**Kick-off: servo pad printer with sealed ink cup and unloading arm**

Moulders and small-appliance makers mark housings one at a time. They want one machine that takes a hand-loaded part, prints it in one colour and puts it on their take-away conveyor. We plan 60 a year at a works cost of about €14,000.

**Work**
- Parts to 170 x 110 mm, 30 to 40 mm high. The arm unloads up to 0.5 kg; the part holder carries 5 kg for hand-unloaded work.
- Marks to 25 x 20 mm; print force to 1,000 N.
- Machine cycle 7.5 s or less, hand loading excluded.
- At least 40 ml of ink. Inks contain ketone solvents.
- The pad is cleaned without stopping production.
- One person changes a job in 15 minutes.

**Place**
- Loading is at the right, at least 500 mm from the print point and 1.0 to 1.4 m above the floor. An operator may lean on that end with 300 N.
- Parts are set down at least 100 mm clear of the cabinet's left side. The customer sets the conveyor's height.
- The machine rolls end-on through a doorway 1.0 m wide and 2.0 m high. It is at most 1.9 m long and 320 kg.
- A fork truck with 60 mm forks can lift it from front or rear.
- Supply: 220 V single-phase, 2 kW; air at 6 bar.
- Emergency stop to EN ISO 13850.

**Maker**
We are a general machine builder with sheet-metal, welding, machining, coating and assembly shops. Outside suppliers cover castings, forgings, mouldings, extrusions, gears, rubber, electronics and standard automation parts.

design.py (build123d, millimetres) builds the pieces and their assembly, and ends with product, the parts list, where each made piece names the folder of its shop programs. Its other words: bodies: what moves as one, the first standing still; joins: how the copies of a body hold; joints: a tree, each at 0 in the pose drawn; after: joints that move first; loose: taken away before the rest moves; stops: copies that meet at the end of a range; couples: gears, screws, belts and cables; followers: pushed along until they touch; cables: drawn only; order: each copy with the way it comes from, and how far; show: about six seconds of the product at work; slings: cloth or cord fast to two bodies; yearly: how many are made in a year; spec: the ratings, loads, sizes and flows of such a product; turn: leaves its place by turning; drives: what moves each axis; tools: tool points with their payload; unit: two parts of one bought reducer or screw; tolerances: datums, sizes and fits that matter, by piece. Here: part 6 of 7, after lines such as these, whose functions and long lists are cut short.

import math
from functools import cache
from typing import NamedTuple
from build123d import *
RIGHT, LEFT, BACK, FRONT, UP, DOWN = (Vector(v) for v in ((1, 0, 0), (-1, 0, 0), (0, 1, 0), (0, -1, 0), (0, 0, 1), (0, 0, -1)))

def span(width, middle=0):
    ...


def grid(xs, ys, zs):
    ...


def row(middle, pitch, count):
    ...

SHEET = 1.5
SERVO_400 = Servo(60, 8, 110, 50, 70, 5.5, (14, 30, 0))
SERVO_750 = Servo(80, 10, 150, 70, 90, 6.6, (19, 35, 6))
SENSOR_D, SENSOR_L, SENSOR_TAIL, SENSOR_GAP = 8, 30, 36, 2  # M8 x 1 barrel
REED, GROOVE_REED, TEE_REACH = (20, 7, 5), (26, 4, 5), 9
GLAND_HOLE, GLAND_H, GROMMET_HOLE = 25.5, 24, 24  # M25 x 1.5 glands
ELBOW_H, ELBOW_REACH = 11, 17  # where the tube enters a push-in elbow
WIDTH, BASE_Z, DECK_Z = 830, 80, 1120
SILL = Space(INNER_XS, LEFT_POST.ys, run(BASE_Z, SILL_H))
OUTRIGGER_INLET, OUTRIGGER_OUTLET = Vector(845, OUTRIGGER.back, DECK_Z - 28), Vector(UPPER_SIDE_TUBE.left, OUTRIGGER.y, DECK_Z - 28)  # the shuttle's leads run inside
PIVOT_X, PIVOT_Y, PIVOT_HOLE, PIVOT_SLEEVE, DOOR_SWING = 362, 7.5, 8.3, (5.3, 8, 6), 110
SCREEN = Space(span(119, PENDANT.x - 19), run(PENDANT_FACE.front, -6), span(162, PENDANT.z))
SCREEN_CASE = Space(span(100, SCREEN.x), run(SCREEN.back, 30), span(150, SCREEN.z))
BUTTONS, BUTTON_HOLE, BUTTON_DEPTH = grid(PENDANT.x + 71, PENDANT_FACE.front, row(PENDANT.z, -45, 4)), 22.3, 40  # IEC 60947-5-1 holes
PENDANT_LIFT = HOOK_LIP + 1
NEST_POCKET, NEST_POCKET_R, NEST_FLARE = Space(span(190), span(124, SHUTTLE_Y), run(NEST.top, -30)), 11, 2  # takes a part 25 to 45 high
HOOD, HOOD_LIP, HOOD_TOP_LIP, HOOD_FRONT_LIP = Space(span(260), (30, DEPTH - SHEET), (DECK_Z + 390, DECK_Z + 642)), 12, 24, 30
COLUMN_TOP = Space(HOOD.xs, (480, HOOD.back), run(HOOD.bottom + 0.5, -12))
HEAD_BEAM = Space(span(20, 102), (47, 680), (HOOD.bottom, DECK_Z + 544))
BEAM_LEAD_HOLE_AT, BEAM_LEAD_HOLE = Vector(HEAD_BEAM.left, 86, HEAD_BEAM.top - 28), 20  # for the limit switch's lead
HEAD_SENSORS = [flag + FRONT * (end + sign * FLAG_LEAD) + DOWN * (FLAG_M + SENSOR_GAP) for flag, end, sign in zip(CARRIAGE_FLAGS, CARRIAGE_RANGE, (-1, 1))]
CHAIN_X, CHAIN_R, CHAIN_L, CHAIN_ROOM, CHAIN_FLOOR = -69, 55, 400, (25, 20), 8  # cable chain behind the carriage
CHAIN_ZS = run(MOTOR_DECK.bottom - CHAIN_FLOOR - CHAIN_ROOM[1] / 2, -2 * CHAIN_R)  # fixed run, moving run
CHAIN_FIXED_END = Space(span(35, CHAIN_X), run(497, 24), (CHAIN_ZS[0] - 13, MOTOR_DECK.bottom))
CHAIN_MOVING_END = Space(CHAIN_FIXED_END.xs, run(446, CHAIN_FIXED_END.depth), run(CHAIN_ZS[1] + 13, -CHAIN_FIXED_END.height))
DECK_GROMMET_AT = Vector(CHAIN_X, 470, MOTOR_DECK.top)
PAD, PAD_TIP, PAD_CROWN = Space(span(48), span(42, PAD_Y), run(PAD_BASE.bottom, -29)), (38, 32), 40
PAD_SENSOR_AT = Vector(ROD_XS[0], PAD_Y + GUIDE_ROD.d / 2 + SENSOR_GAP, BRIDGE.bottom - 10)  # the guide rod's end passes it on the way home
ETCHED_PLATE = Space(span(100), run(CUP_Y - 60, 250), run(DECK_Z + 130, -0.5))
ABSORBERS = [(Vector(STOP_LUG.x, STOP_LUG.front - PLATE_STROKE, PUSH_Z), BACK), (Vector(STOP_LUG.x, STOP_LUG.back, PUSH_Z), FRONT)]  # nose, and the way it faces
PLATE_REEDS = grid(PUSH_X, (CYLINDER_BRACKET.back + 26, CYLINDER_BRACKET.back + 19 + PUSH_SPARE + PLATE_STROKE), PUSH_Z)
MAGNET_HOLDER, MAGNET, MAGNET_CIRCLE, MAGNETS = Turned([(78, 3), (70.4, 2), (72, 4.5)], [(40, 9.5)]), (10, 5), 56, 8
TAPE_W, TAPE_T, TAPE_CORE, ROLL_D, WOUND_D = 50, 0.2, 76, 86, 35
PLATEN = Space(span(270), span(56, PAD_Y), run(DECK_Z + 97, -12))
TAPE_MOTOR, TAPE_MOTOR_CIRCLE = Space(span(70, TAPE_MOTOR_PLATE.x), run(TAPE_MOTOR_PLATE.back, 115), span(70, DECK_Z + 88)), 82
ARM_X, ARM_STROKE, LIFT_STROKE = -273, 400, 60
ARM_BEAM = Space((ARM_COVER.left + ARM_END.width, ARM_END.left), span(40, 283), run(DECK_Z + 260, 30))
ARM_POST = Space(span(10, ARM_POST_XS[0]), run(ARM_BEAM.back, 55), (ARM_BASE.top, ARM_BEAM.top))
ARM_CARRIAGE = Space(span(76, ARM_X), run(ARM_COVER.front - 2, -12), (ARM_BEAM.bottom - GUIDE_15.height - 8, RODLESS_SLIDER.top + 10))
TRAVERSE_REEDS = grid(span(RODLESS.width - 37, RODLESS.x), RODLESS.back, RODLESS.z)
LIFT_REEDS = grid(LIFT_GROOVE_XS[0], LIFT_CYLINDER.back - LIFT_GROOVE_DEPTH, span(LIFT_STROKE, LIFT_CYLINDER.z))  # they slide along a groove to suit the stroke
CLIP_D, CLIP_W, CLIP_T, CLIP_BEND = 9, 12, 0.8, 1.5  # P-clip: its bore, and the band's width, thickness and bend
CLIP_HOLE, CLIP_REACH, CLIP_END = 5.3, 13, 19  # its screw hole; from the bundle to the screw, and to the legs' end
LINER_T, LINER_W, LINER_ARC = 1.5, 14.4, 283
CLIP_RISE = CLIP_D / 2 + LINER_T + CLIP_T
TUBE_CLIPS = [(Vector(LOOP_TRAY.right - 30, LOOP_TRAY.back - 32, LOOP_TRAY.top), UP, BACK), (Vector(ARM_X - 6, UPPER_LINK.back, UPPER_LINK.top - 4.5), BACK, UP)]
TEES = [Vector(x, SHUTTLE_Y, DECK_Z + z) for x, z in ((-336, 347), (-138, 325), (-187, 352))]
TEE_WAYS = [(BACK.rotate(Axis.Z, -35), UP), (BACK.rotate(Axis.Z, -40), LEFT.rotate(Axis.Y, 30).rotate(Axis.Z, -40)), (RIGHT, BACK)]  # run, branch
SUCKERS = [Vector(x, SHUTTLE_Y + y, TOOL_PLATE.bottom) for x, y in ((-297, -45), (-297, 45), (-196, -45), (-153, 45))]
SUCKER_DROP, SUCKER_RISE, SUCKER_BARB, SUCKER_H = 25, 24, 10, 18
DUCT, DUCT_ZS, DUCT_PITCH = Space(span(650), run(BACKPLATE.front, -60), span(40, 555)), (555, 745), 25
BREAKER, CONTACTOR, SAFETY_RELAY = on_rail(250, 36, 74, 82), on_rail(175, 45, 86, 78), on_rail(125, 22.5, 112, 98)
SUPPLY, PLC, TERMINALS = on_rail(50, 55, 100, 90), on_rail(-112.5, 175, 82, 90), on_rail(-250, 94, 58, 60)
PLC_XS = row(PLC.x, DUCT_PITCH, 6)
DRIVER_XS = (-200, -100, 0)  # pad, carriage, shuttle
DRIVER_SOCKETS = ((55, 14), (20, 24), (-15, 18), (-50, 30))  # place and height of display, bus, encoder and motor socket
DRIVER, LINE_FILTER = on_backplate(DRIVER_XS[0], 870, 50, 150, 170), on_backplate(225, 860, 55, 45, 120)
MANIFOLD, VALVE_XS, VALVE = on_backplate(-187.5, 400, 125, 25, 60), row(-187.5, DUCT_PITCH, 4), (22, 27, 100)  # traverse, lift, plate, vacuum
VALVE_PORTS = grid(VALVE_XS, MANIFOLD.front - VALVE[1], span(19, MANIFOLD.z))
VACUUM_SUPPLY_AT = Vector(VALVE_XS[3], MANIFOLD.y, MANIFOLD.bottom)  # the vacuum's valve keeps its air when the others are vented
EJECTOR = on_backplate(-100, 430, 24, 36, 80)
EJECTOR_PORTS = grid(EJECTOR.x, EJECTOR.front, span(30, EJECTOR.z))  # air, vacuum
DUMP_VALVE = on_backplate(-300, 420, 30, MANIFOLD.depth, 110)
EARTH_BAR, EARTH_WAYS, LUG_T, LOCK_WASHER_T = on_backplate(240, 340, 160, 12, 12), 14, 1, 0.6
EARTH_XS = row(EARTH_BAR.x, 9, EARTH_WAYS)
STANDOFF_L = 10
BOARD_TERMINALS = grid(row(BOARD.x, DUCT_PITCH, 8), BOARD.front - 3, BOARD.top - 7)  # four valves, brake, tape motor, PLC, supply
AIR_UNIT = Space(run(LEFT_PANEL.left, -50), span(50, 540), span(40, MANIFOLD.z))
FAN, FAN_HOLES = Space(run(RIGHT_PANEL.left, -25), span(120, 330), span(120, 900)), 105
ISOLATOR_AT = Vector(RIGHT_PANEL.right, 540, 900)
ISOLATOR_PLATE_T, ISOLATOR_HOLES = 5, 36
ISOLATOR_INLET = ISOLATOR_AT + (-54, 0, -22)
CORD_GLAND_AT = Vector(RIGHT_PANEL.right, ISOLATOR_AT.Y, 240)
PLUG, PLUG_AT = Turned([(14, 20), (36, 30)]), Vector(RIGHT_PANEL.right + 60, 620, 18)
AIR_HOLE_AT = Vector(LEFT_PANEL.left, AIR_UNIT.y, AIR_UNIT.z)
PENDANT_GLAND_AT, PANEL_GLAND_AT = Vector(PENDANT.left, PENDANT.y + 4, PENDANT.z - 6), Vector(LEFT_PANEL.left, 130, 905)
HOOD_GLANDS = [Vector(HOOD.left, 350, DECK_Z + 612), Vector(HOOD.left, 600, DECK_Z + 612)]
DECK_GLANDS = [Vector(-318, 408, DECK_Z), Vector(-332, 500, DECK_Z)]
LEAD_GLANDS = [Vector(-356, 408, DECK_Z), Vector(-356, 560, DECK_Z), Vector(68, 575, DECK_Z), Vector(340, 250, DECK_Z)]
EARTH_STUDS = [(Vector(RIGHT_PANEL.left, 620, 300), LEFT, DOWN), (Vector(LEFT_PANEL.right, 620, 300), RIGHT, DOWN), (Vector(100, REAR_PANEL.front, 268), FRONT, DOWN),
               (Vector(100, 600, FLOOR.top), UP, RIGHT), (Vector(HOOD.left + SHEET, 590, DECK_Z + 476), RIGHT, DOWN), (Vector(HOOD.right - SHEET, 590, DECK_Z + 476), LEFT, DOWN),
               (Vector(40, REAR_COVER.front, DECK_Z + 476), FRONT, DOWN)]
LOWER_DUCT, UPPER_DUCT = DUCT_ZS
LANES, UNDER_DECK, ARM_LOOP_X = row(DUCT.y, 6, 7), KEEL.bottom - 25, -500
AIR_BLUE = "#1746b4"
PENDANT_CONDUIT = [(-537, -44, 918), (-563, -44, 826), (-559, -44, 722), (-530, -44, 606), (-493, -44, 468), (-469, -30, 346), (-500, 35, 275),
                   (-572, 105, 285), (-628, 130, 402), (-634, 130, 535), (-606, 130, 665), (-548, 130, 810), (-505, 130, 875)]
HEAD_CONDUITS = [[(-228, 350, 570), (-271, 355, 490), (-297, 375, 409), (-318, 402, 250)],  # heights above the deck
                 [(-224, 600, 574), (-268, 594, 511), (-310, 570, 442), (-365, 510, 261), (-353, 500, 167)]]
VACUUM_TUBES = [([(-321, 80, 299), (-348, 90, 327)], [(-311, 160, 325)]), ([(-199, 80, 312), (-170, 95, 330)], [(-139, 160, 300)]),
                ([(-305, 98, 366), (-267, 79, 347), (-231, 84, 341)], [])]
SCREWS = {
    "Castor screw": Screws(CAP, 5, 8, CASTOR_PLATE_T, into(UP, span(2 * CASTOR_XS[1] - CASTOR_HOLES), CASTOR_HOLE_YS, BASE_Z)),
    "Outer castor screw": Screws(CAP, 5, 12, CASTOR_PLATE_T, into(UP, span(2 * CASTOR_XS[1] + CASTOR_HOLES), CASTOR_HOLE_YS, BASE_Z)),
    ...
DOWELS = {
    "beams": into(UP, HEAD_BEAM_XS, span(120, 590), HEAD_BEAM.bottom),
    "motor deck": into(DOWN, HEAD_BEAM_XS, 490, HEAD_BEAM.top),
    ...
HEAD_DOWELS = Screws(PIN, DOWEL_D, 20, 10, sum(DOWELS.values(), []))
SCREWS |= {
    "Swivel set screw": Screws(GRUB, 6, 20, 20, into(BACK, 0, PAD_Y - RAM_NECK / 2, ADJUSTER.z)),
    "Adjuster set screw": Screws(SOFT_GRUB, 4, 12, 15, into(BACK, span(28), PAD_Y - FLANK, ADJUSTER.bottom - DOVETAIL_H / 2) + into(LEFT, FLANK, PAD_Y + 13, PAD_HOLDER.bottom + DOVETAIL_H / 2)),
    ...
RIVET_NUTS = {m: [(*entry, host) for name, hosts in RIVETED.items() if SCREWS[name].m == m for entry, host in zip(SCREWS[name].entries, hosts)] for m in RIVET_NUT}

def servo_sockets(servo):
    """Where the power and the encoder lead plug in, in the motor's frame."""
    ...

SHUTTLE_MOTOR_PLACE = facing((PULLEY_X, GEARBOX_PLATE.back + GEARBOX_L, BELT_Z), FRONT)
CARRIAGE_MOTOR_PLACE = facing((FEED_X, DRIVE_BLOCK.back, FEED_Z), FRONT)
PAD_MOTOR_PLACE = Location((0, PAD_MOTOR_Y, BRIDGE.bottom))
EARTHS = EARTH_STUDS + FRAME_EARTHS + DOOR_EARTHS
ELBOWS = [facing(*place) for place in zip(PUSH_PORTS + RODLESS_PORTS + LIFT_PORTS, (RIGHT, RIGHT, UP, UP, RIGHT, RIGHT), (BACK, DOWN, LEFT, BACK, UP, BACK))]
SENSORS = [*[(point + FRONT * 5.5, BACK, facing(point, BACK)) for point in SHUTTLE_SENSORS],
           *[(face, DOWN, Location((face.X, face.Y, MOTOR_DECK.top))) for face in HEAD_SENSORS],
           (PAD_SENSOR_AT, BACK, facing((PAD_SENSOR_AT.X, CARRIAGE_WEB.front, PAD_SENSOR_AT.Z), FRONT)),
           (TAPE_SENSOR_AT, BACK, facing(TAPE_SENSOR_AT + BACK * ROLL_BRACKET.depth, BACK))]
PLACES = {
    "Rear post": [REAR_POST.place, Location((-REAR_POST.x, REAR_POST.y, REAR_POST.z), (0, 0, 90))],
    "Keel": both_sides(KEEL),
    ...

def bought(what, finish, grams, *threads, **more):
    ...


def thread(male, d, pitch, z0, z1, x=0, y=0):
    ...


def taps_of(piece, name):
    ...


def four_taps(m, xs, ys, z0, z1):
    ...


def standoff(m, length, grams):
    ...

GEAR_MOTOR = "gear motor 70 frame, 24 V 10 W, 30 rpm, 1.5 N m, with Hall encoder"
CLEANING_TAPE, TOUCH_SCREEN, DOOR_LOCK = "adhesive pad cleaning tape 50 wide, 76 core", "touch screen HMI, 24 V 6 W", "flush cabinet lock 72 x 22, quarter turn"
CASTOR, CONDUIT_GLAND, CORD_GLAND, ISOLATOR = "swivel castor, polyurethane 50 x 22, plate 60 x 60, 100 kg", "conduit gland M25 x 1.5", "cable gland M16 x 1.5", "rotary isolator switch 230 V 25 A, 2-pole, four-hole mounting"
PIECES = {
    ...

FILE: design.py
    "Plate clamping screw": bought("long-necked socket screw M5 x 22, 86 overall", "black steel", 24, thread(True, 5, 0.8, 0, 22)),
    "Roll knob": bought("fluted knob 40, stud M6 x 10", "black plastic", 24, thread(True, 6, 1, -10, 0)),
    "Tape motor": bought(GEAR_MOTOR, "black paint", 1150, *taps_of(TAPE_MOTOR, "Tape motor screw")), "Tape motor shaft": bought(GEAR_MOTOR, "steel", 85),
    "Tape roll": bought(CLEANING_TAPE, "#a8802c plastic", 65, material="PP"), "Wound tape": bought(CLEANING_TAPE, "#d8d2bc plastic", 8, material="PP"),
    "Tape": bought(CLEANING_TAPE, "#d8c48c plastic", 4, material="PP", flexible=True),

    "DIN rail": bought("top-hat rail 35 x 7.5, EN 60715, 600 long", "zinc steel", 200),
    "Wiring duct": bought("slotted PVC wiring duct 40 x 60, 650 long, with lid", "grey plastic", 190), "Duct lid": bought("slotted PVC wiring duct 40 x 60, 650 long, with lid", "grey plastic", 65),
    "Circuit breaker": bought("miniature circuit breaker 230 V C16, 2-pole, with rail clip", "white plastic", 230),
    "Contactor": bought("contactor 230 V 18 A, coil 24 V, NC mirror contact, with rail clip", "dark grey plastic", 480),
    "Safety relay": bought("two-channel safety relay 24 V, monitored reset, 2 instant and 2 delayed contacts, status output, with rail clip", "yellow plastic", 200),
    "Power supply": bought("power supply 230 V to 24 V 120 W, 5 A, with rail clip", "aluminium", 550),
    "PLC": bought("PLC controller 24 V, 36 inputs, 24 transistor outputs, three pulse axes, with rail clip", "light grey plastic", 800),
    "Terminal row": bought("row of 18 three-level sensor terminal blocks, with rail clip", "grey plastic", 265),
    "Servo driver": bought("AC servo driver 220 V, to 750 W, 5.5 A, 16.9 A peak, safe torque off", "dark grey plastic", 1100),
    "Line filter": bought("mains line filter 250 V 16 A", "nickel", 400),
    "Vacuum ejector": bought("vacuum ejector, 0.7 nozzle, with vacuum switch 24 V", "black plastic", 85),
    "Valve manifold": bought("manifold of three 5/2 solenoid valves and one normally open 3/2 with its own supply port, 24 V 3 W, with a pilot check valve for the lift", "aluminium", 850),
    "Dump valve": bought("3/2 soft-start and exhaust solenoid valve, 24 V 3 W, for 8 mm tube, with pressure switch and an unvented take-off for 6 mm tube ahead of the valve", "aluminium", 190),
    "Earth bar": bought(f"brass earth terminal bar, {EARTH_WAYS} ways", "brass", 180),
    "Filter regulator": bought("filter regulator G1/4 with shut-off valve, gauge and drain", "light grey plastic", 420, *taps_of(AIR_UNIT, "Air unit screw")),
    "Board standoff": standoff(3, STANDOFF_L, 2),
    "Earth lug": bought("ring terminal M5, 2.5 mm2", "tin", 2),
    "Cabinet fan": bought("axial fan 120 x 120 x 25, 24 V 4 W, 135 m3/h, with M4 inserts", "black plastic", 160, *taps_of(FAN, "Fan screw")),
    "Isolator knob": bought(ISOLATOR, "red plastic", 30), "Isolator switch": bought(ISOLATOR, "black plastic", 130, *four_taps(4, span(ISOLATOR_HOLES), span(ISOLATOR_HOLES), -SHEET, -10)),
}


# ================================================================ order of assembly
def every(*names):
    """All copies of the named pieces; a name with a number is that copy alone."""
    return [copy for name in names for copy in ([f"{name}-{k + 1}" for k in range(len(PLACES.get(name, [0])))] if name in PIECES else [name])]


def put(way, *names, travel=900):
    return {"put": every(*names), "from": list(way), "travel": travel}


def lead(moves, *names):
    return {"put": every(*names), "path": [list(move) for move in moves]}


def laid(how, *names):
    return {"put": every(*names), "in_place": how}


def drive(*names, then=None):
    """Screws go in along their axes, one step for each way. Where they start inside, then is the way out from there."""
    steps = []
    for name in names:
        screws = SCREWS[name]
        for way in dict.fromkeys(tuple(way) for _, way in screws.entries):
            copies = [f"{name}-{k + 1}" for k, entry in enumerate(screws.entries) if tuple(entry[1]) == way]
            steps.append(lead([-Vector(way) * (screws.length + 45), then * 900], *copies) if then else put(-Vector(way), *copies))
    return steps


def dowels(joint):
    return [f"Head dowel-{k + 1}" for k, entry in enumerate(HEAD_DOWELS.entries) if entry in DOWELS[joint]]


def group(name, *steps):
    return {"group": name, "steps": list(steps)}


def rings(name, k):
    return f"{name} bearing inner ring-{k}", f"{name} bearing outer ring-{k}"


def nuts_in(*hosts):
    """The rivet nuts of the named pieces or copies, each with the way into its hole."""
    return {f"Rivet nut M{m}-{k + 1}": way for m, nuts in RIVET_NUTS.items() for k, (_, way, host) in enumerate(nuts) if host in every(*hosts)}


def set_nuts(*hosts):
    nuts = nuts_in(*hosts)
    return [put(-Vector(way), *[nut for nut in nuts if tuple(nuts[nut]) == way], travel=60) for way in dict.fromkeys(map(tuple, nuts.values()))]


def earth_stud(k):
    way = EARTH_STUDS[k - 1][1]
    return [put(-way, f"Panel earth screw-{k}"), *[put(way, f"Earth {name}-{k}", travel=60) for name in ("washer", "lug", "nut")]]


def earth_point(k, screw):
    return [put(EARTHS[k - 1][1], copy, travel=60) for copy in (f"Earth washer-{k}", f"Earth lug-{k}", screw)]


def hang_door(k, side):
    return [lead([way * 30, BACK * 200, side * 600], f"{name}-{k + j}") for j, way in enumerate((UP, DOWN)) for name in ("Pivot sleeve", "Door pivot screw")]


IN_CUP, IN_PLATE = every("Magnet")[:MAGNETS], every("Magnet")[MAGNETS:]

# Frame, column, hood and doors are coated once welded, and cables and tubes go in before the covers
ORDER = [
    put(UP, "Sill"), put(LEFT, "Left post"), put(RIGHT, "Right post"), put(UP, "Lintel"), put(BACK, "Lower side tube", "Upper side tube", "Outrigger side tube"), put(BACK, "Rear post"),
    put(BACK, "Rear sill", "Backplate tube"), put(UP, "Cross tube"), put(UP, "Keel"), put(DOWN, "Castor bar", "Foot plate"), put(UP, "Deck"), put(RIGHT, "Outrigger"), put(RIGHT, "Outrigger cap"),
    *set_nuts("Left post", "Right post", "Rear post", "Sill", "Lintel", "Lower side tube", "Backplate tube"), *earth_point(8, "Earth screw-1"),
    put(DOWN, "Castor fork", "Castor wheel"), *drive("Castor screw", "Outer castor screw"), put(DOWN, "Levelling foot"),
    put(UP, "Conduit gland-5", "Conduit gland-6"), lead([DOWN * 60, FRONT * 900], "Conduit gland nut-5", "Conduit gland nut-6"),
    put(BACK, "Lead grommet-2"), lead([LEFT * 60, DOWN * 120, FRONT * 900], "Lead bush"),

    group("column", put(UP, "Column front"), put(BACK, "Column side"), put(BACK, "Column foot"), put(UP, "Column top"), put(UP, "Head beam"), *drive("Head beam screw", then=BACK),
          lead([DOWN * 60, BACK * 900], *dowels("beams")),
          # the left rail is clocked straight, and the right one parallel to it, as their screws are tightened
          put(UP, "Head rail"), *drive("Head rail screw"), put(FRONT, "Head block-2", "Head block-4"), put(FRONT, "Head block-1", "Head block-3"), *earth_point(9, "Earth screw-2")),
    put(UP, "@column"), *drive("Column screw", then=FRONT),

    group("pad screw", put(UP, "Pad ball screw", "Pad ball nut"), put(DOWN, "Nut housing"), *drive("Pad nut screw"), put(DOWN, "Ram"), put(DOWN, "Ram foot"),
          *drive("Ram set screw", "Nut housing set screw"), put(UP, "Bearing housing"), put(UP, *rings("Pad", 1)), put(UP, *rings("Pad", 2)), put(UP, "Pad lock nut"), put(RIGHT, "Pad screw key")),
    group("pad guide", put(UP, "Cross plate"), put(UP, "Guide rod"), *drive("Guide rod screw"), put(UP, "Pad bumper")),
    group("guide plate", put(UP, "Guide plate"), put(UP, "Lower pad buffer")),
    group("carriage", put(UP, "Bridge"), *drive("Home flag screw"), put(DOWN, "@pad screw"), *drive("Bearing housing screw"), put(DOWN, "Carriage post", "Carriage web"), *drive("Web top screw"),
          put(FRONT, "Proximity switch-6"), put(FRONT, "Sensor nut-6"), put(DOWN, "Post foot"), *drive("Post screw"),
          put(DOWN, "@guide plate"), *drive("Web foot screw"), put(DOWN, "Pad ball bush"), *drive("Pad bush screw"),
          put(DOWN, "@pad guide"), *drive("Ram foot screw"), put(DOWN, *dowels("web")[:2]), put(UP, *dowels("web")[2:]),
          put(BACK, "Chain bracket"), put(BACK, "Chain screw-1", "Chain screw-2"), put(BACK, "Chain end-2"), put(DOWN, "Chain screw-3", "Chain screw-4"),
          put(DOWN, "Pad motor stator", "Pad motor rotor"), *drive("Pad motor screw"), put(UP, *every("Rod washer")[1:]), put(UP, "Pad motor nut"),
          put(UP, "Screw pulley", "Motor pulley"), put(RIGHT, "Pulley set screw-2", "Pulley set screw-3"), laid("wound", "Pad belt"),  # slipped on with the motor slid forward
          put(UP, "Guard post"), put(UP, "Belt guard"), *drive("Belt guard screw")),
    put(FRONT + UP * 0.01, "@carriage"), *drive("Bridge screw"),

    group("feed drive", put(UP, "Motor deck"), put(UP, "Drive block", "Stop block"), *drive("Drive block screw", "Stop block screw"), put(DOWN, *dowels("drive block")),
          put(UP, "Proximity switch-4"), put(UP, "Sensor nut-4"), put(FRONT, "Head buffer-2"), put(UP, "Lead grommet-1"), put(DOWN, "Chain end-1"), put(UP, "Chain screw-5", "Chain screw-6"),
          put(FRONT, *rings("Feed", 2)), put(FRONT, *rings("Feed", 1)), put(FRONT, "Bearing cap"), *drive("Bearing cap screw")),
    group("feed screw", put(UP, "Carriage ball screw", "Carriage ball nut"), put(FRONT, "Nut bracket"), *drive("Carriage nut screw")),
    put(UP, "@feed screw"), *drive("Nut bracket screw"), put(BACK, "@feed drive"), *drive("Motor deck screw"), put(UP, *dowels("motor deck")),
    lead([BACK * 32, LEFT * 300], "Feed lock nut"), put(BACK, "Coupling"),
    put(BACK, "Carriage motor stator", "Carriage motor rotor"), *drive("Carriage motor screw"),
    group("tie", put(UP, "Tie plate"), put(BACK, *rings("Floating", 1)), put(BACK, "Head buffer-1", "Limit bracket"), *drive("Limit bracket screw"),
          put(UP, "Proximity switch-5"), put(UP, "Sensor nut-5")),
    put(FRONT, "@tie"), *drive("Tie plate screw"), put(FRONT, *dowels("tie plate")),

    group("plate cylinder", put(UP, "Cylinder bracket"), put(BACK, "Plate cylinder", "Plate piston rod"), put(FRONT, "Cylinder nut"), laid("wound", "Band switch"),
          *[put(FRONT, name) for name in ("Piston rod nut", "Rod washer-1", "Bed lug", "Rod sleeve")]),
    *[group(f"absorber {k}", put(UP, f"Absorber post-{k}"), put(-way, f"Absorber body-{k}", f"Absorber rod-{k}"), put(-way, f"Sensor nut-{len(SENSORS) + k}")) for k, (_, way) in enumerate(ABSORBERS, 1)],
    group("bed", put(UP, "Plate bed"), put(DOWN, "Stop lug"), put(UP, "Bed lug screw-3", "Bed lug screw-4"), *drive("Register screw"), put(UP, "Plate stop pin")),
    group("plate slide", put(UP, "Shelf"), put(DOWN, "Shelf leg"), *drive("Shelf screw"), put(UP, "Plate rail"), *drive("Plate rail screw"), put(FRONT, "Plate block-2"), put(FRONT, "Plate block-1"),
          put(UP, "@plate cylinder"), put(UP, "@absorber 1"), put(UP, "@absorber 2"), *drive("Cylinder bracket screw"),
          put(UP, "@bed"), *drive("Bed screw"), put(UP, "Bed lug screw-1", "Bed lug screw-2"),
          put(UP, "Backing plate"), put(UP, "Register pin", *IN_PLATE), put(RIGHT, "Plate clamping screw"), put(UP, "Etched plate"), put(UP, "Plate clip"), *drive("Plate clip screw")),
    put(FRONT, "@plate slide"), *drive("Shelf leg screw", then=FRONT), lead([RIGHT * 15, BACK * 400], "Throttle elbow-1", "Throttle elbow-2"),
    lead([DOWN * 120, FRONT * 900], "Lead gland"), lead([UP * 20, RIGHT * 15, BACK * 400], "Lead gland nut-3"), put(UP, "Lead gland nut-1", "Lead gland nut-2", "Lead gland nut-4"),
    put(FRONT, "Cup bar"), *drive("Cup bar screw"),
    group("cup", put(UP, "Magnet holder"), put(DOWN, *IN_CUP), put(UP, "Ink cup"), put(DOWN, "Ring seal"), put(DOWN, "Doctor ring"), put(UP, "Fill seal"), put(UP, "Fill plug")),
    lead([UP * 10, FRONT * 600], "@cup"), lead([UP * 10, FRONT * 600], "Cup arm"), *drive("Cup arm screw"), lead([UP * 60, FRONT * 600], "Cup pin"), put(FRONT, "Thumb screw-1"), put(LEFT, "Thumb screw-2"),

    group("platen", put(UP, "Platen"), put(FRONT, "Platen cheek-1"), put(BACK, "Platen cheek-2"), *drive("Platen screw"), put(UP, "Tape guide"), *drive("Tape guide screw"),
          put(UP, "Stripper plate"), *drive("Stripper screw")),
    put(FRONT, "@platen"), put(UP, "Roll bracket", "Tape motor plate"), *drive("Cheek screw", "Tape bracket screw", then=FRONT),
    put(BACK, "Tape sensor"), put(BACK, "Sensor nut-7"), put(FRONT, "Roll spindle"), *drive("Roll spindle screw"),
    put(FRONT, "Roll hub"), put(FRONT, "Hub ring-2"), put(FRONT, "Hub ring-1"), put(FRONT, "Tape roll"), put(FRONT, "Drag washer"), put(FRONT, "Roll knob"),
    put(BACK, "Tape motor", "Tape motor shaft"), *drive("Tape motor screw"), put(FRONT, "Spool"), *drive("Spool set screw"), laid("threaded", "Tape"), laid("wound", "Wound tape"),

    put(DOWN, "Adjuster body", travel=40), *drive("Swivel set screw"),
    group("stem", put(UP, "Pad stem"), put(UP, "Adjuster slide"), put(DOWN, "Pad holder"), *drive("Stem top screw", "Stem foot screw"), put(BACK, "Pad stop washer"), *drive("Pad stop screw")),
    put(RIGHT, "@stem"), put(FRONT, "Adjuster set screw-1", "Adjuster set screw-2"),
    group("pad", put(UP, "Pad base"), put(DOWN, "Pad inner layer"), put(DOWN, "Pad"), put(UP, "Pad shoe"), *drive("Pad base screw")),  # the pad comes cured onto its base
    put(FRONT, "@pad"), put(RIGHT, "Adjuster set screw-3"),

    put(FRONT, "Profile shim"), put(FRONT, "Shuttle profile"), *drive("Profile screw", then=FRONT), lead([UP * 60, FRONT * 300], "Shuttle rail"), *drive("Shuttle rail screw", then=FRONT),
    put(LEFT, "Shuttle block-2"), put(LEFT, "Shuttle block-1"),
    lead([BACK * 20, UP * 75, FRONT * 300], "Proximity switch-1", "Proximity switch-2", "Proximity switch-3"), lead([BACK * 40, UP * 75, FRONT * 300], "Sensor nut-1", "Sensor nut-2", "Sensor nut-3"),
    group("idler", put(UP, "Idler pulley"), put(FRONT, *rings("Idler", 1)), put(BACK, "Idler shim-2"), put(BACK, *rings("Idler", 2)),
          put(FRONT, "Idler shim-1"), put(BACK, "Idler shim-3"), put(LEFT, "Idler fork"), put(FRONT, "Idler axle"), put(UP, "Pulley set screw-4")),
    put(UP, "@idler"),
    group("shuttle drive", put(UP, "Gearbox plate"), put(BACK, "Gearbox case", "Gearbox output", "Gearbox input"), *drive("Gearbox screw"), put(FRONT, "Shuttle pulley"), put(RIGHT, "Pulley set screw-1"),
          put(FRONT, *rings("Pulley", 1)), put(FRONT, "Pulley plate"),  # the plate centres itself on the bearing before its screws are tightened
          put(BACK, "Shuttle motor stator", "Shuttle motor rotor"), *drive("Shuttle motor screw"), put(LEFT, "Drive end plate"), put(FRONT, "Drive front plate"), *drive("Drive plate screw"), put(LEFT, "Shuttle buffer-2")),
    put(RIGHT, "@shuttle drive"), put(LEFT, "Idler end plate"), *[lead([RIGHT * 12, UP * 700], name) for name in ("Buffer post", "Shuttle buffer-1")], *drive("Profile end screw", "Belt tension screw"),
    lead([UP * 40, FRONT * 300], "Belt clamp"), laid("threaded", "Shuttle belt"), lead([UP * 40, FRONT * 300], "Slider"), *drive("Slider screw", "Belt clamp screw", then=FRONT),
    *drive("Tension lock screw"), put(RIGHT, "Drive guard"), put(RIGHT, "Drive cap"), *drive("Drive cap screw", "Drive guard screw"),
    lead([UP * 40, FRONT * 300], "Cover glide"), lead([UP * 40, FRONT * 300], "Shuttle cover"), *drive("Shuttle cover screw"),
    put(FRONT, "Table"), *drive("Table screw", then=FRONT), lead([UP * 40, FRONT * 300], "Nest dowel"), lead([UP * 20, FRONT * 300], "Nest"), *drive("Nest screw", then=FRONT),

    group("tool", put(UP, "Tool plate"), put(UP, "Tool bar"), put(DOWN, *every("Stem nut")[:4]), put(DOWN, "Suction stem"),
          put(UP, *every("Stem nut")[4:]), put(DOWN, "Suction cup")),
    group("lift", put(UP, "Arm nose"), put(UP, "Lift cylinder", "Lift piston rod", "Stroke nut"), put(UP, "Stroke lock nut"), put(UP, "Rod cap"), *drive("Lift cylinder screw"), put(RIGHT, "Lift elbow"),
          put(BACK, "Groove switch"), put(DOWN, "Lift ball bush"), *drive("Lift bush screw"),
          put(BACK, "Arm carriage plate"), *drive("Arm nose screw")),
    group("arm", put(UP, "Arm base"), put(UP, "Arm post"), *drive("Arm post screw"), put(FRONT, "Arm rung"), *drive("Arm rung screw")),
    put(UP, "@arm"), *drive("Arm base screw"),
    group("tray", put(UP, "Loop tray"), *set_nuts("Loop tray")),
    group("traverse", put(UP, "Arm beam"), put(DOWN, "Arm rail"), *drive("Arm rail screw"), put(RIGHT, "Arm block-1"), put(RIGHT, "Arm block-2"),
          put(UP, "Traverse cylinder", "Traverse slider"), *drive("Traverse cylinder screw"), put(UP, "Throttle elbow-3", "Throttle elbow-4"),
          put(BACK, "Reed switch"), put(BACK, "@tray"), *drive("Reed switch screw"), put(BACK, "Arm cover screw-5", "Arm cover screw-6"),
          put(DOWN, "Lower link"), put(UP, "Upper link"), *drive("Lower link screw", "Upper link screw"), put(LEFT, "Arm end plate-1"), put(RIGHT, "Arm end plate-2"), *drive("Arm end screw")),
    put(FRONT, "@traverse"), *drive("Arm beam screw"), put(FRONT, "Arm cover"), put(FRONT, *every("Arm cover screw")[:4]), put(FRONT, "@lift"), *drive("Arm carriage screw"),
    lead([DOWN * 40, FRONT * 300], "@tool"), put(UP, "Lift rod"), *drive("Piston rod screw", "Lift rod screw", then=LEFT), put(FRONT, "Vacuum tee", "Feed tee"),
    put(UP, "Tube clip-1"), put(UP, "Stay screw-5"), put(BACK, "Tube clip-2"), put(BACK, "Stay screw-6"),

    group("hood side", put(UP, "Left hood side"), *set_nuts("Left hood side"), *earth_stud(5), put(LEFT, "Conduit gland-3", "Conduit gland-4"), put(RIGHT, "Conduit gland nut-3", "Conduit gland nut-4")),
    group("hood", put(UP, "Hood"), put(RIGHT, "Right hood side"), *earth_stud(6)), group("rear cover", put(UP, "Rear cover"), *earth_stud(7)),
    lead([LEFT * 30, BACK * 900], "@hood side"), put(FRONT, "@hood"), *drive("Hood top screw"), put(BACK, "@rear cover"), *drive("Hood screw"),

    group("floor", put(UP, "Floor panel"), *earth_stud(4)), lead([UP * 100, FRONT * 900], "@floor"), *drive("Floor screw", then=UP * 0.1),
    group("switchgear", put(UP, "Backplate"), put(FRONT, "DIN rail", "Wiring duct", "Servo driver", "Line filter", "Vacuum ejector", "Valve manifold", "Dump valve", "Board standoff", "Earth bar"),
          put(FRONT, "Output board"), *drive("DIN rail screw", "Duct screw", "Driver screw", "Manifold screw", "Board screw", "Earth bar screw"),
          *[put(RIGHT, name) for name in ("Terminal row", "PLC", "Power supply", "Safety relay", "Contactor", "Circuit breaker")], put(FRONT, "Duct lid")),
    put(FRONT, "@switchgear"), *drive("Backplate screw"),
    group("left side", put(UP, "Left panel"), put(LEFT, "Filter regulator", "Conduit gland-2"), put(RIGHT, "Conduit gland nut-2"), *drive("Air unit screw"), *earth_stud(2)),
    group("right side", put(UP, "Right panel"), put(RIGHT, "Isolator knob", "Cord gland"), put(LEFT, "Isolator switch", "Cord gland nut", "Cabinet fan"), *drive("Fan screw", "Isolator screw"), *earth_stud(1)),
    group("rear side", put(UP, "Rear panel"), *earth_stud(3)),
    put(FRONT, "Door catch"), *drive("Catch screw", then=FRONT), put(FRONT, "Door washer"),
    group("bolted door", put(UP, "Left door"), put(BACK, "Door rail-1", "Door rail-2"), put(BACK, "Door stile-1"), *set_nuts("Door rail-1", "Door rail-2", "Door stile-1"),
          *earth_point(10, "Door earth screw-1")),
    put(FRONT, "@bolted door"), *hang_door(1, LEFT),
    *[lead([way * 120, BACK * 200, LEFT * 900], f"Bolt case-{k}", f"Door bolt-{k}") for k, way in ((1, UP), (2, DOWN))],
    *[lead([BACK * 60, way * 120, LEFT * 900], f"Bolt screw-{k}", f"Bolt screw-{k + 2}") for k, way in ((1, UP), (2, DOWN))],
    group("locking door", put(UP, "Right door"), put(BACK, "Door rail-3", "Door rail-4"), put(BACK, "Door stile-2"), *set_nuts("Door rail-3", "Door rail-4"),
          *earth_point(11, "Door earth screw-2"), put(FRONT, "Lock body", "Lock barrel"), put(BACK, "Lock clamp"), *drive("Lock screw")),
    put(FRONT, "@locking door"), *hang_door(3, RIGHT),
    lead([DOWN * 100, BACK * 200, RIGHT * 900], "Left door stay", "Right door stay"),
    lead([DOWN * 200, BACK * 200, RIGHT * 900], "Stay screw-1", "Stay screw-2"), lead([BACK * 60, DOWN * 200, RIGHT * 900], "Stay screw-3", "Stay screw-4"),
    *[lead([BACK * 200, RIGHT * 900], name) for name in ("Lock tongue", "Tongue washer", "Tongue screw")],
    put(LEFT, "@left side"), put(RIGHT, "@right side"), put(BACK, "@rear side"), *drive("Side panel screw"), put(RIGHT, "Mains plug"),

    put(FRONT, "Pendant hook"), *drive("Hook screw"),
    group("pendant front", put(UP, "Pendant face"), put(FRONT, "Touch screen", "Screen foil", "Screen glass"), *drive("Screen screw"), put(FRONT, "Emergency stop body", "Emergency stop head"),
          put(FRONT, "Start bezel", "Start button"), put(FRONT, "Reset bezel", "Reset button"), put(FRONT, "Selector bezel", "Selector knob"),
          put(BACK, "Emergency stop contacts", "Button contacts")),
    group("pendant", put(UP, "Pendant box"), put(FRONT, "Pendant handle"), *drive("Handle screw", then=FRONT), put(LEFT, "Conduit gland-1"), lead([RIGHT * 30, FRONT * 200], "Conduit gland nut-1"),
          put(FRONT, "Pendant rim"), put(FRONT, "@pendant front"), *drive("Pendant screw")),
    lead([UP * PENDANT_LIFT, FRONT * 900], "@pendant"),
]


# ================================================================ cables and air tubes
def bent(d, *corners, body="frame"):
    """A fixed run from corner to corner, with bends of three diameters and a little more."""
    corners = [Vector(corner) for corner in corners]
    legs = [b - a for a, b in zip(corners, corners[1:])]
    stops = [(body, corners[0], legs[0])]
    for k, (corner, before, after) in enumerate(zip(corners[1:], legs, legs[1:])):
        room = min(before.length / (2 if k else 1), after.length / (2 if k < len(legs) - 2 else 1)) - 0.3
        tangent = min(room, 3.5 * d * math.tan(math.radians(before.get_angle(after) / 2)))
        if tangent > 0.1:
            tangent = max(tangent, min(room, d))
            stops += [(body, corner - before.normalized() * tangent, before), (body, corner + after.normalized() * tangent, after)]
    return stops + [(body, corners[-1], legs[-1])]


def hanging(*points, body="frame"):
    return [(body, Vector(point), None) for point in points]


def held(point, way, body="frame"):
    return [(body, Vector(point), Vector(way))]


def cable(d, colour, stops):
    def way(k):
        return stops[k][2] if stops[k][2] is not None else (stops[k][1] - stops[k - 1][1]).normalized() + (stops[k + 1][1] - stops[k][1]).normalized()

    return {"d": d, "finish": f"{colour} plastic", "through": [[body, [round(v, 2) for v in point], [round(v, 4) for v in way(k).normalized()]] for k, (body, point, _) in enumerate(stops)]}


def strand(k, count, radius=6):
    """The place of one cable among those that pass a hole side by side."""
    return Vector(radius, 0, 0).rotate(Axis.Z, 360 * k / count)


def patch(d, colours, start, end, *levels):
    """Wires from terminal to terminal through the ducts. Two levels are joined in the gap in the middle of the rail."""
    (x0, y0, _), (x1, y1, _) = start, end
    corners = [start, (x0, y0, levels[0]), *([(0, y0, z) for z in levels] if len(levels) > 1 else []), (x1, y1, levels[-1]), end]
    sides = row(0, d + 0.2, len(colours))
    return [cable(d, colour, bent(d, *[Vector(corner) + (side, 0, side * (0 < k < len(corners) - 1)) for k, corner in enumerate(corners)])) for colour, side in zip(colours, sides)]

def to_driver(hole, k, lead_k):
    """From a hole in the deck to a driver's motor socket (0) or encoder socket (1)."""
    y, z, level = DRIVER.front - 30 - 12 * lead_k, DRIVER.z + DRIVER_SOCKETS[-1 - lead_k][0], UNDER_DECK - 30 - 20 * k - 10 * lead_k
    return (hole.X, hole.Y, level), (DRIVER_XS[k] + 8 * lead_k, y, level), (DRIVER_XS[k] + 8 * lead_k, y, z), (DRIVER_XS[k] + 8 * lead_k, DRIVER.front + 1, z)


def to_terminal(hole, k):
    x, y = TERMINALS.x - DUCT_PITCH * (k % 2), LANES[k // 2 + 1]
    return (hole.X, hole.Y, UNDER_DECK + 3 * k - 20), (x, y, UNDER_DECK + 3 * k - 20), (x, y, TERMINALS.top)


def to_board(hole, k, x):
    y, z = BOARD_TERMINALS[k].Y, LOWER_DUCT + 12
    return (hole.X, hole.Y, UNDER_DECK), (x, y, UNDER_DECK), (x, y, z), (BOARD_TERMINALS[k].X, y, z), BOARD_TERMINALS[k]


def to_port(hole, point, k):
    y = 380 + 8 * k
    return (hole.X, hole.Y, UNDER_DECK), (hole.X, y, UNDER_DECK - 90), (hole.X, y, point.Z), (point.X, y, point.Z), point


def sockets(place, servo):
    return [(place * Location(socket)).position for socket in servo_sockets(servo)]


def elbow_mouth(k):
    return (ELBOWS[k] * Location((ELBOW_REACH, 0, ELBOW_H))).position


def head_conduit(k, side=Vector()):
    """Hood to deck. A lead inside keeps to its side of the conduit."""
    points = [Vector(x, y + side.Y, DECK_Z + z) for x, y, z in HEAD_CONDUITS[k]]
    return held(HOOD_GLANDS[k] + (-GLAND_H, side.Y, -side.X), LEFT) + hanging(*points) + held(DECK_GLANDS[k] + side + UP * GLAND_H, DOWN)


def pendant_conduit(side=Vector()):
    return (held(PENDANT_GLAND_AT + side + LEFT * GLAND_H, LEFT, "pendant") + hanging(*[Vector(point) + side for point in PENDANT_CONDUIT])
            + held(PANEL_GLAND_AT + side + LEFT * GLAND_H, RIGHT))


def cable_chain(side=Vector()):
    """From the carriage round the chain's loop to the motor deck. The loop is drawn standing where it lies at home"""
    x, upper, lower = CHAIN_X + side.X, CHAIN_ZS[0] + side.Y, CHAIN_ZS[1] - side.Y
    y = (CHAIN_L - math.pi * CHAIN_R + CHAIN_FIXED_END.back + CHAIN_MOVING_END.back) / 2
    return (held((x, CHAIN_MOVING_END.back, lower), BACK, "carriage") + held((x, y, lower), BACK) + held((x, y + CHAIN_R + side.Y, sum(CHAIN_ZS) / 2), UP)
            + held((x, y, upper), FRONT) + held((x, CHAIN_FIXED_END.back, upper), FRONT))


def head_leads():
    leads = []
    power, encoder = sockets(PAD_MOTOR_PLACE, SERVO_750)
    for k, (d, colour, start) in enumerate(((7, "orange", power + FRONT * 4), (6, "black", encoder), (4, "grey", power + BACK * 5), (3, "black", PAD_SENSOR_AT + BACK * SENSOR_TAIL))):
        side = strand(k + 1.5, 4, 5.5)
        mouth, hole = Vector(CHAIN_X + side.X, CHAIN_MOVING_END.y, CHAIN_ZS[1] - side.Y), DECK_GROMMET_AT + side
        gland, deck = HOOD_GLANDS[0] + (0, side.Y, -side.X), DECK_GLANDS[0] + side
        on_carriage = ([(CHAIN_X - 12, start.Y, start.Z), (CHAIN_X - 12, start.Y - 10, mouth.Z), mouth + FRONT * 25], [(mouth.X, start.Y, start.Z), mouth + FRONT * 28],
                       [(mouth.X - 2, start.Y, start.Z), mouth + FRONT * 45], [start + BACK * 20, (mouth.X, mouth.Y - 30, mouth.Z + 70), mouth + FRONT * 30])[k]
        over_deck = bent(d, (hole.X, CHAIN_FIXED_END.y, CHAIN_ZS[0] + side.Y), (hole.X, hole.Y, CHAIN_ZS[0] + side.Y), (hole.X, hole.Y, gland.Z), (CHAIN_X - side.Y, gland.Y, gland.Z), gland)
        below = (to_driver(deck, 0, 0), to_driver(deck, 0, 1), to_board(deck, 4, -300), to_terminal(deck, 0))[k]
        leads.append(cable(d, colour, bent(d, start, *on_carriage, mouth, body="carriage") + cable_chain(side) + over_deck + head_conduit(0, side) + bent(d, deck, *below)))
    home, limit = (face + DOWN * SENSOR_TAIL for face in HEAD_SENSORS)
    for k, (d, colour, start) in enumerate(zip((7, 6, 3, 3), ("orange", "black", "black", "black"), (*sockets(CARRIAGE_MOTOR_PLACE, SERVO_400), home, limit))):
        side = strand(k, 4, 5.5)
        gland, deck, x = HOOD_GLANDS[1] + (0, side.Y, -side.X), DECK_GLANDS[1] + side, -75
        if k < 2:
            inside = [start + LEFT * (25 + 20 * k), (x, gland.Y, gland.Z)]
        elif start is home:  # under the motor deck and up through its window
            inside = [start + DOWN * 14, (start.X - 20, gland.Y, start.Z - 14), (start.X - 20, gland.Y, gland.Z)]
        else:  # through the left beam, along its outside and round its rear end
            outside, behind = HOOD.left + 14, HEAD_BEAM.back + 12
            inside = [(*corner, BEAM_LEAD_HOLE_AT.Z) for corner in ((start.X, start.Y), (start.X, BEAM_LEAD_HOLE_AT.Y), (outside, BEAM_LEAD_HOLE_AT.Y), (outside, behind), (-35, behind), (-35, gland.Y))]
            inside.append((-35, gland.Y, gland.Z))
        leads.append(cable(d, colour, bent(d, start, *inside, gland) + head_conduit(1, side) + bent(d, deck, *(to_driver(deck, 1, k) if k < 2 else to_terminal(deck, k - 1)))))
    return leads


def deck_leads():
    leads, low = [], DECK_Z + 14
    right, column, left = ([hole + strand(k, count, 6.5) for k in range(count)] for hole, count in zip(LEAD_GLANDS[:0:-1], (6, 5, 6)))
    tails = [face + BACK * SENSOR_TAIL for face, _, _ in SENSORS]
    for k, (d, colour, start) in enumerate(zip((7, 6, 3), ("orange", "black", "black"), (*sockets(SHUTTLE_MOTOR_PLACE, SERVO_400), tails[2]))):  # inside the outrigger
        side = strand(k, 3, 5)
        inlet, hole = OUTRIGGER_INLET + (side.X, 0, side.Y), OUTRIGGER_OUTLET + (-45, -side.X, side.Y)
        turn = Vector(inlet.X, start.Y, start.Z) if k < 2 else start + BACK * 15
        leads.append(cable(d, colour, bent(d, start, turn, inlet + BACK * 45, (inlet.X, hole.Y, hole.Z), hole, *(to_driver(hole, 2, k) if k < 2 else to_terminal(hole, 4)))))
    for k, (d, colour, hole, below) in enumerate(((4, "grey", right[2], to_board(right[2], 5, 275)), (3, "black", right[5], to_terminal(right[5], 11)))):
        start, z = Vector(TAPE_MOTOR.x + 10 * k, TAPE_MOTOR.back, TAPE_MOTOR.z - 24), low + 4 + 8 * k
        leads.append(cable(d, colour, bent(d, start, start + BACK * 20, (start.X, start.Y + 20, z), (hole.X, start.Y + 20, z), (hole.X, hole.Y, z), *below)))
    for k, start, hole in ((0, tails[0], left[0]), (1, tails[1], right[3]), (3, tails[-1], left[1])):
        y = start.Y + 16 if k < 2 else hole.Y
        round_glands = [] if k else [LEAD_GLANDS[0] + (-30, 0, 24)]
        leads.append(cable(3, "black", bent(3, start, (start.X, y, start.Z), *round_glands, (hole.X, hole.Y, low), *to_terminal(hole, 2 + k))))
    for k, (reed, hole) in enumerate(zip(PLATE_REEDS, column[2:])):
        start, y = reed + (-12, 10, 0), 682 + 5 * k
        leads.append(cable(3, "black", bent(3, start, (start.X - 6 + 6 * k, y, start.Z - 10 + 10 * k), (start.X - 6 + 6 * k, y, low), (hole.X + 4, y, low), (hole.X, hole.Y, low), *to_terminal(hole, 6 + k))))
    front, rear = elbow_mouth(0), elbow_mouth(1)
    leads.append(cable(6, AIR_BLUE, bent(6, front, (column[0].X, column[0].Y, front.Z), *to_port(column[0], VALVE_PORTS[4], 5))))
    leads.append(cable(6, AIR_BLUE, bent(6, rear, (rear.X, rear.Y, low + 14), (column[1].X, column[1].Y, low + 14), *to_port(column[1], VALVE_PORTS[5], 6))))
    return leads


def arm_leads():
    def down_the_post(k, z):
        x, y, low = ARM_POST.x - 4 - 7 * (k % 2), ARM_POST.back + 8 + 7 * (k // 2), DECK_Z + 36 + 4 * k
        hole = LEAD_GLANDS[0] + strand(k, 5, 6.5) if k < 5 else LEAD_GLANDS[1] + strand(k - 3, 6, 6.5)
        below = to_port(hole, (*VALVE_PORTS[:4], EJECTOR_PORTS[1])[k], k) if k < 5 else to_terminal(hole, k + 3)
        return (x, y, z), (x, y, low), (hole.X, hole.Y, low), *below

    def rolling_loop(d, k, place, *corners):
        """From the clip on the arm's carriage round a flat loop behind the cover, which rolls along with it, to the clip on the tray."""
        last, side = Vector(corners[-1]), strand(place, 5, (CLIP_D - d) / 2)
        on_tray, on_carriage = (point + way * CLIP_RISE + beside * CLIP_REACH for point, way, beside in TUBE_CLIPS)
        start, end, y = on_carriage + (0, side.X, side.Y), on_tray + (0, -side.X, side.Y), ARM_BEAM.back + 17 + side.X
        return (bent(d, *corners, (last.X, start.Y, start.Z), start + LEFT * LINER_W / 2, body="traverse")
                + held((ARM_X - 80, y, end.Z), LEFT, "traverse") + held((ARM_LOOP_X, y, end.Z), LEFT, "traverse")
                + held((ARM_LOOP_X - (end.Y - y) / 2, (y + end.Y) / 2, end.Z), BACK, "traverse") + bent(d, (ARM_LOOP_X, end.Y, end.Z), end + RIGHT * LINER_W, *down_the_post(k, end.Z)))

    left, right, lower, upper = (elbow_mouth(k) for k in range(2, 6))
    over, z = ARM_CARRIAGE.top + 6, ARM_BEAM.top + 12
    leads = [
        cable(6, AIR_BLUE, held(left, LEFT) + bent(6, left + (-16, 12, -14), (left.X - 16, ARM_POST.back + 8, z - 12), *down_the_post(0, z - 12))),
        cable(6, AIR_BLUE, bent(6, right, right + BACK * 22, (right.X, ARM_POST.back + 8, z - 4), *down_the_post(1, z - 4))),
        cable(4, AIR_BLUE, rolling_loop(4, 2, 4, lower, (lower.X, lower.Y, over - 4), (ARM_X + 55, ARM_CARRIAGE.front - 30, over + 6), (ARM_X + 32, ARM_BEAM.y, over))),
        cable(4, AIR_BLUE, rolling_loop(4, 3, 0, upper, upper + BACK * 15, (ARM_X + 62, ARM_CARRIAGE.front - 35, over + 30), (ARM_X + 26, ARM_BEAM.y, over + 5))),
        cable(4, AIR_BLUE, held(TEES[2] + BACK * TEE_REACH, BACK, "lift") + rolling_loop(4, 4, 1, (ARM_X + 70, ARM_CARRIAGE.front - 25, over + 28), (ARM_X + 20, ARM_CARRIAGE.front, over + 14))),
    ]
    for k, reed in enumerate(TRAVERSE_REEDS):
        start, way_down = reed + (0, REED[2], 0) + LEFT * (7 - 14 * k), down_the_post(5 + k, z - 18 - 4 * k)
        leads.append(cable(3, "black", bent(3, start, start + BACK * 12, (start.X, *way_down[0][1:]), *way_down)))
    for k, reed in enumerate(LIFT_REEDS):
        start = reed + (0, GROOVE_REED[2], GROOVE_REED[0] / 2 - 2)
        leads.append(cable(3, "black", rolling_loop(3, 7 + k, 3 - k, start, start + BACK * 60, (ARM_X + 12 + 4 * k, ARM_CARRIAGE.front - 12, over))))

    # Vacuum: a clear tube from stem to stem through each of two tees, and a blue one from tee to tee through the third
    for k, (first, second) in enumerate(VACUUM_TUBES):
        ends = [(point + UP * SUCKER_RISE, UP) for point in SUCKERS[2 * k:2 * k + 2]] or [(TEES[j] + TEE_WAYS[j][1] * TEE_REACH, TEE_WAYS[j][1]) for j in (0, 1)]
        through, runs = TEE_WAYS[k][0], [hanging(*[(x, y, DECK_Z + z) for x, y, z in points], body="lift") for points in (first, second)]
        leads.append(cable(4 if k == 2 else 6, AIR_BLUE if k == 2 else "#c9d9e8", held(*ends[0], "lift") + runs[0] + held(TEES[k] - through * TEE_REACH, through, "lift")
                           + held(TEES[k] + through * TEE_REACH, through, "lift") + runs[1] + held(ends[1][0], -ends[1][1], "lift")))
    return leads


def pendant_leads():
    leads = []
    screen = Vector(SCREEN.x + 20, SCREEN_CASE.back, PENDANT_GLAND_AT.Z)
    relay, inputs = (SAFETY_RELAY.x, SAFETY_RELAY), (PLC_XS[0], PLC)
    starts = [bent(5, screen, screen + BACK * 20, screen + (-25, 20, 0), body="pendant"), *[held(button + (-10, BUTTON_DEPTH - 4, 0), LEFT, "pendant") for button in BUTTONS]]
    for k, (start, (x, device)) in enumerate(zip(starts, ((PLC_XS[3], PLC), relay, inputs, relay, inputs))):  # screen, stop, start, reset, selector
        d, side = (4 if k else 5), strand(k, 5, 5.5).rotate(Axis.Y, 90)
        gland, y, z, turn = PANEL_GLAND_AT + side, LANES[k], UPPER_DUCT + 12, DUCT.left - 20 - 4 * k
        leads.append(cable(d, "grey", start + held(PENDANT_GLAND_AT + side + RIGHT * 18, LEFT, "pendant") + pendant_conduit(side)
                           + bent(d, gland, (turn, gland.Y, gland.Z), (turn, y, z), (x, y, z), (x, y, device.top))))
    return leads


def cabinet_wires():
    mains, supply, one = ("brown", "blue"), ("red", "dark blue"), ("grey",)
    filter_z, driver_z, up, low = LINE_FILTER.bottom + 10, DRIVER.bottom + 10, UPPER_DUCT, LOWER_DUCT
    inlet, outlet = ISOLATOR_INLET, ISOLATOR_AT + LEFT * 64
    gland, fan = CORD_GLAND_AT, Vector(FAN.x, FAN.back, FAN.z - 40)
    wires = [
        cable(9, "black", bent(9, PLUG_AT, (PLUG_AT.X, gland.Y, PLUG_AT.Z), (PLUG_AT.X, gland.Y, gland.Z), (inlet.X, gland.Y, gland.Z), inlet)),
        *[cable(3, colour, bent(3, outlet + UP * side, (300 + side, outlet.Y, outlet.Z + side), (300 + side, LANES[1], outlet.Z + side), (300 + side, LANES[1], low - side),
                                (BREAKER.x - side, LANES[1], low - side), (BREAKER.x - side, LANES[1], BREAKER.bottom))) for colour, side in zip(mains, span(4))],
        *[cable(2, colour, bent(2, fan + UP * side, (fan.X, fan.Y + 40, fan.Z + side), (275 + side, LANES[0], fan.Z + side), (275 + side, LANES[0], up + side),
                                (SUPPLY.x + side, LANES[0], up + side), (SUPPLY.x + side, LANES[0], SUPPLY.top))) for colour, side in zip(supply, span(2.4))],
        *patch(3, mains, (BREAKER.x, LANES[2], BREAKER.top), (LINE_FILTER.x, LANES[2], filter_z), up),
        *patch(3, mains, (LINE_FILTER.x, LANES[4], filter_z), (CONTACTOR.x, LANES[4], CONTACTOR.top), up),
        *patch(3, mains, (LINE_FILTER.x, LANES[6], filter_z), (SUPPLY.x, LANES[6], SUPPLY.top), up),
        *patch(2, supply, (SUPPLY.x, LANES[0], SUPPLY.bottom), (TERMINALS.x, LANES[0], TERMINALS.bottom), low + 8),
        *patch(2, supply, (SUPPLY.x, LANES[1], SUPPLY.bottom), (PLC_XS[3], LANES[1], PLC.bottom), low + 8),
        *patch(2, supply, (SUPPLY.x, LANES[2], SUPPLY.bottom), (SAFETY_RELAY.x, LANES[2], SAFETY_RELAY.bottom), low + 8),
        *patch(2, supply, (SAFETY_RELAY.x, LANES[3], SAFETY_RELAY.top), (CONTACTOR.x, LANES[3], CONTACTOR.top), up - 8),
        *patch(2, 2 * one, (CONTACTOR.x, LANES[5], CONTACTOR.top), (SAFETY_RELAY.x, LANES[5], SAFETY_RELAY.top), up - 8),  # the mirror contact, in series with Reset
        *patch(3, one, (SAFETY_RELAY.x, LANES[4], SAFETY_RELAY.top), (PLC_XS[2], LANES[4], PLC.top), up - 12),  # the relay's status
        *patch(3, one, (DRIVER_XS[0], LANES[5], driver_z), (TERMINALS.x + DUCT_PITCH, LANES[5], TERMINALS.top), up + 14),  # the pad's driver releases its own brake:
        *patch(3, one, (TERMINALS.x + DUCT_PITCH, LANES[6], TERMINALS.bottom), BOARD_TERMINALS[6], low + 13),  # its 24 V output reaches the relay by the terminal row
        *patch(2, supply, (SAFETY_RELAY.x, LANES[6], SAFETY_RELAY.bottom), BOARD_TERMINALS[7], low + 4),
        *patch(5, one, (PLC_XS[-1], LANES[6], PLC.bottom), BOARD_TERMINALS[6], low),
        *patch(5, one, (PLC_XS[0], LANES[6], PLC.top), (TERMINALS.x + DUCT_PITCH, LANES[6], TERMINALS.top), up - 10),
        *patch(3, one, (EJECTOR.x, LANES[4], EJECTOR.top - 10), (TERMINALS.x, LANES[4], TERMINALS.bottom), low + 3),
        *patch(3, one, (DUMP_VALVE.x, LANES[6], DUMP_VALVE.top - 10), (TERMINALS.x - DUCT_PITCH, LANES[6], TERMINALS.bottom), low - 6),
        *patch(2, supply, (SAFETY_RELAY.x, LANES[5], SAFETY_RELAY.bottom), (DUMP_VALVE.x, LANES[5], DUMP_VALVE.top - 10), low - 12),
        cable(8, AIR_BLUE, bent(8, AIR_HOLE_AT + RIGHT * 14, AIR_HOLE_AT + RIGHT * 60, (AIR_HOLE_AT.X + 60, MANIFOLD.y, MANIFOLD.z), (DUMP_VALVE.left, MANIFOLD.y, MANIFOLD.z))),
        cable(8, AIR_BLUE, bent(8, *grid((DUMP_VALVE.right, MANIFOLD.left), MANIFOLD.y, MANIFOLD.z))),
        cable(6, AIR_BLUE, bent(6, (DUMP_VALVE.x, MANIFOLD.y, DUMP_VALVE.bottom + 10), (DUMP_VALVE.x, MANIFOLD.y, MANIFOLD.bottom - 40), VACUUM_SUPPLY_AT + DOWN * 40, VACUUM_SUPPLY_AT)),  # unvented
        cable(6, AIR_BLUE, bent(6, VALVE_PORTS[6], VALVE_PORTS[6] + FRONT * 30, (EJECTOR.x, VALVE_PORTS[6].Y - 30, EJECTOR_PORTS[0].Z), EJECTOR_PORTS[0])),
    ]
    for k, x in enumerate(DRIVER_XS):
        wires += patch(3, mains, (CONTACTOR.x, LANES[3 + k], CONTACTOR.bottom), (x, LANES[3 + k], driver_z), *((low + 6, up + 3) if x else (low + 6,)))
        wires += patch(4, one, (PLC_XS[-1], LANES[k], PLC.top), (x, LANES[k], driver_z), up - 6)
        wires += patch(3, one, (SAFETY_RELAY.x, LANES[6], SAFETY_RELAY.top), (x, LANES[6], driver_z), up - 12 + 3 * k)  # quick stop and safe torque off
    for k, x in enumerate(VALVE_XS):
        wires += patch(2, supply, BOARD_TERMINALS[k], (x, LANES[2], MANIFOLD.bottom + VALVE[2]), low - 2 - 3 * k)
    return wires


def earth_wires():
    """A wire of its own from the earth bar to each panel, door, frame and device; the head's covers are wired from the column."""
    def lug(k, beyond=0):
        point, way, tail = EARTHS[k]
        return point + way * 3 + tail * (18 + beyond)

    def to_bar(k, x, y):
        z = EARTH_BAR.bottom - 105 - 5 * k
        return (x, y, z), (EARTH_XS[k], EARTH_BAR.y, z), (EARTH_XS[k], EARTH_BAR.y, EARTH_BAR.bottom)

    cord, hole, side = Vector(ISOLATOR_INLET.X, ISOLATOR_INLET.Y, CORD_GLAND_AT.Z + 60), LEAD_GLANDS[2] + strand(4, 5, 6.5), DUCT.right + 15
    under_chain = COLUMN_TOP.top + 7
    runs = [bent(3, lug(k), *to_bar(k, lug(k).X, lug(k).Y)) for k in range(3)]
    runs += [
        bent(3, lug(3), lug(3, 25), *to_bar(3, lug(3, 25).X, lug(3).Y)),
        bent(3, cord, cord + LEFT * 30, *to_bar(4, cord.X - 30, cord.Y)),
        bent(3, lug(7), (side, lug(7).Y, lug(7).Z), *to_bar(5, side, lug(7).Y)),
        bent(3, lug(8), lug(8, 25), lug(8, 25) + DOWN * 60, hole + UP * 220, (hole.X, hole.Y, UNDER_DECK), (side + 5, hole.Y, UNDER_DECK), *to_bar(6, side + 5, hole.Y)),
        bent(3, lug(4), (lug(4).X, lug(4).Y, under_chain), (lug(4).X, HEAD_BEAM.back + 9, under_chain), (-30, HEAD_BEAM.back + 9, under_chain), lug(8, 40) + (-30, 0, 3), lug(8, 40), lug(8)),
        *[bent(3, lug(k), lug(k, 12), (lug(k).X / 4, lug(8, 40).Y, lug(k, 12).Z), lug(8, 40), lug(8)) for k in (5, 6)],
    ]
    for k, (sign, door) in enumerate(((-1, "left door"), (1, "right door"))):
        x, way_on = sign * (PIVOT_X - 12), to_bar(7 + k, sign * (PIVOT_X - 12), EARTH_BAR.y - 10)
        runs.append(bent(3, lug(9 + k), lug(9 + k, 130), body=door) + hanging((x, 65, SILL.top + 110)) + bent(3, (x, 130, way_on[0][2]), *way_on))
    devices = [(x, DRIVER.bottom + 10) for x in DRIVER_XS] + [(LINE_FILTER.x, LINE_FILTER.bottom + 10), (SUPPLY.x, SUPPLY.top)]
    for k, ((x, z), way) in enumerate(zip(devices, EARTH_XS[9:])):
        y, low, high = LANES[k + 1], EARTH_BAR.top + 50 - 5 * k, UPPER_DUCT + 9
        runs.append(bent(3, (way, EARTH_BAR.y, EARTH_BAR.top), (way, EARTH_BAR.y, low), (side - 5, y, low), (side - 5, y, high), (x, y, high), (x, y, z)))
    return [cable(3, "green and yellow", stops) for stops in runs]


CONDUITS = [cable(25, "black", head_conduit(0)), cable(25, "black", head_conduit(1)), cable(21.2, "black", pendant_conduit())]  # drawn without their corrugations
CHAIN = cable(CHAIN_ROOM[1], "black", cable_chain())  # drawn round and without its links
CABLES = CONDUITS + [CHAIN] + head_leads() + deck_leads() + arm_leads() + pendant_leads() + cabinet_wires() + earth_wires()


# ================================================================ the product
def joined(how, first, *others):
    return [[first, other, how] for other in every(*others)]


def hinge(name, on, at, axis, **more):
    return {"name": name, "type": "hinge", "on": on, "moves": name, "at": list(at), "axis": list(axis), **more}


def slide(name, on, at, axis, travel, **more):
    return {"name": name, "type": "slide", "on": on, "moves": name, "at": list(at), "axis": list(axis), "range": list(travel), **more}


TO_PLATE, TO_NEST, TO_TAPE = (PAD.bottom - z for z in (ETCHED_PLATE.top, NEST_POCKET.bottom, PLATEN.top + TAPE_T))
UNLOAD_AT = -225
LEFT_DOOR_FRAME, RIGHT_DOOR_FRAME = ("Door stile-1", "Door rail-1", "Door rail-2"), ("Door stile-2", "Door rail-3", "Door rail-4")

product = {
    "name": "Servo ink cup pad printer with shuttle and unloading robot arm",
    "yearly": 60,
    "pieces": PIECES,
